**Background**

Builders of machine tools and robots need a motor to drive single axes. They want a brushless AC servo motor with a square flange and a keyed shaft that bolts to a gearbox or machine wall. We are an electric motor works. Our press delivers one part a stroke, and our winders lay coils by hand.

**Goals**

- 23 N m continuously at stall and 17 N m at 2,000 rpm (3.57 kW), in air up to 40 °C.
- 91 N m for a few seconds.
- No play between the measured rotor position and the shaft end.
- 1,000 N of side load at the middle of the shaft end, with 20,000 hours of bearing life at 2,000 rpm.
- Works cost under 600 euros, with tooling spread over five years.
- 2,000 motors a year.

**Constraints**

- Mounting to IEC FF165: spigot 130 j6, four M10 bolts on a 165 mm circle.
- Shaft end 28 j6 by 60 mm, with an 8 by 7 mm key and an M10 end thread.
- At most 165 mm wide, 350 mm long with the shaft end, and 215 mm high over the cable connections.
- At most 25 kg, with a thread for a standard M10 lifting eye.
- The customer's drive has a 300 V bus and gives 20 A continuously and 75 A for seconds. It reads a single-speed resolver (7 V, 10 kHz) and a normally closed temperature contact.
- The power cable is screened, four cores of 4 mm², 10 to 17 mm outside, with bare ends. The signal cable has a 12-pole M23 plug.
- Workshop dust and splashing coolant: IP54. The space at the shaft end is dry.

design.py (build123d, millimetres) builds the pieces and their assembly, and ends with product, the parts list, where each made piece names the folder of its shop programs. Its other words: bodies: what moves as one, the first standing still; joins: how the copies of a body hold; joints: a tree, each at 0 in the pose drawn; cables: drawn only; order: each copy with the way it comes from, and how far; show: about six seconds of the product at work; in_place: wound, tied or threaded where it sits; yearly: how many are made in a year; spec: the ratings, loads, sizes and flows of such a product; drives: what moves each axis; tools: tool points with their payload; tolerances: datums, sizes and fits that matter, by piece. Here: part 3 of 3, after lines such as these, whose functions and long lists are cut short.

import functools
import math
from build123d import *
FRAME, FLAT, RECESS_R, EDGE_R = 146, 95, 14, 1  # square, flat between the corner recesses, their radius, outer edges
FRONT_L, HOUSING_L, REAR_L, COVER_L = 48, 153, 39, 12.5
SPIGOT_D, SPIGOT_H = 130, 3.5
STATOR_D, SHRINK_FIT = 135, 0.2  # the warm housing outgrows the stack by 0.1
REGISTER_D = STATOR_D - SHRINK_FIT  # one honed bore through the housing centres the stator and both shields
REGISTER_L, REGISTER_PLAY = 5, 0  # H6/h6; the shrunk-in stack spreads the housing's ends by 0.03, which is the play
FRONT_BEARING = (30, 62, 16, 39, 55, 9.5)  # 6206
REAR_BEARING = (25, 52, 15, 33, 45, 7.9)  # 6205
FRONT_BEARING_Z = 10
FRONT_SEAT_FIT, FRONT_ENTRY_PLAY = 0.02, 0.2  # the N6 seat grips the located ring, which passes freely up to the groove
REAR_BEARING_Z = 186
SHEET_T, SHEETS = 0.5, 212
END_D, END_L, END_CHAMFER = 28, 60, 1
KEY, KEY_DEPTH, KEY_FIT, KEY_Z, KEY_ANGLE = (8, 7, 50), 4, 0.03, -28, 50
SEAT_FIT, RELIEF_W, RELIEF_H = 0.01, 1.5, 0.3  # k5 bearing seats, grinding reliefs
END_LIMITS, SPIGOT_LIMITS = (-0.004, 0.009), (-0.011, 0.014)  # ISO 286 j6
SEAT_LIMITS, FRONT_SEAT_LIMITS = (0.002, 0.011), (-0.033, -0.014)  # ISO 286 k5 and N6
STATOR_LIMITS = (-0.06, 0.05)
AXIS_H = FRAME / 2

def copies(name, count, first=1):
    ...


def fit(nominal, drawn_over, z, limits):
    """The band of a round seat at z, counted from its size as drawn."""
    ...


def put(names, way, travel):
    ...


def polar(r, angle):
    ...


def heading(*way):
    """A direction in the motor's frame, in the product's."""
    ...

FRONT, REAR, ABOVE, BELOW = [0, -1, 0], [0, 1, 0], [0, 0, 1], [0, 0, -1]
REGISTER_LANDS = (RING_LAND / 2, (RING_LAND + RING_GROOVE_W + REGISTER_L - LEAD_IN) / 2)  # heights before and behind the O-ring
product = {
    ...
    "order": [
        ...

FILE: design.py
        put(copies("Strip screw", 2), ABOVE, 40),
        put(["Resolver socket-1", "Thermal socket-1"], ABOVE, 30),
        put(copies("Socket screw", 2), ABOVE, 35),
        {"put": ["Resolver plug-1", "Thermal plug-1"], "path": [[0, 8, 0], [0, 0, 30]]},
        put("Earth lug-1", ABOVE, 30),
        put("Earth washer-1", ABOVE, 30),
        put("Earth screw-1", ABOVE, 35),
        put("Box gasket-2", ABOVE, 5),
        put("Box lid-1", ABOVE, 10),
        put(copies("Box screw", 4, 5), ABOVE, 15),
        put("Cover gasket-1", REAR, 12),
        put("Rear cover-1", REAR, 15),
        put(copies("Toothed washer", 4), REAR, 10),
        put(copies("Cover screw", 4), REAR, 25),
        put("Output key-1", heading(*polar(1, 90 + KEY_ANGLE), 0), 10),
    ],
    "show": [{"move": {"shaft": 90}, "seconds": 0.8}, {"move": {"shaft": -90}, "seconds": 1}, {"move": {"shaft": 1080}, "seconds": 2.5, "steady": True}, {"move": {"shaft": 720}, "seconds": 1.7}],
    "tools": [{"on": "Shaft-1", "at": [0, -END_L / 2, AXIS_H], "payload_kg": 0}],
    "tolerances": {
        "Housing": {"features": [{"at": [REGISTER_D / 2, 0, HOUSING_L / 2], "size": "H6"}]},
        "Stator lamination": {"features": [{"at": [0, STATOR_D / 2, SHEET_T / 2], "size": list(STATOR_LIMITS)}]},
        "Shaft": {"features": [fit(END_D, 0, -END_L / 2, END_LIMITS),
                               *[fit(size[0], SEAT_FIT, z + size[2] / 2, SEAT_LIMITS) for size, z in ((FRONT_BEARING, FRONT_BEARING_Z), (REAR_BEARING, REAR_BEARING_Z))]]},
        "Front shield": {"features": [*[{"at": [(REGISTER_D - REGISTER_PLAY) / 2, 0, FRONT_L + h], "size": "h6"} for h in REGISTER_LANDS],
                                      fit(SPIGOT_D, 0, -SPIGOT_H / 2, SPIGOT_LIMITS), fit(FRONT_BEARING[1], -FRONT_SEAT_FIT, FRONT_BEARING_Z + FRONT_BEARING[2] / 2, FRONT_SEAT_LIMITS)]},
        "Rear shield": {"features": [{"at": [(REGISTER_D - REGISTER_PLAY) / 2, 0, -h], "size": "h6"} for h in REGISTER_LANDS]},
    },
    "spec": {"size": [FRAME, 314, 194], "grams": 22000, "volts": 300, "watts": 3570, "mates": [["Front shield-1", "PCD 165"], ["Shaft-1", "M10"]],
             "loads": [{"joint": "shaft", "newton_metres": 91}, {"on": "Shaft-1", "newtons": 1000, "way": BELOW, "at": [0, -END_L / 2, AXIS_H]}]},
}
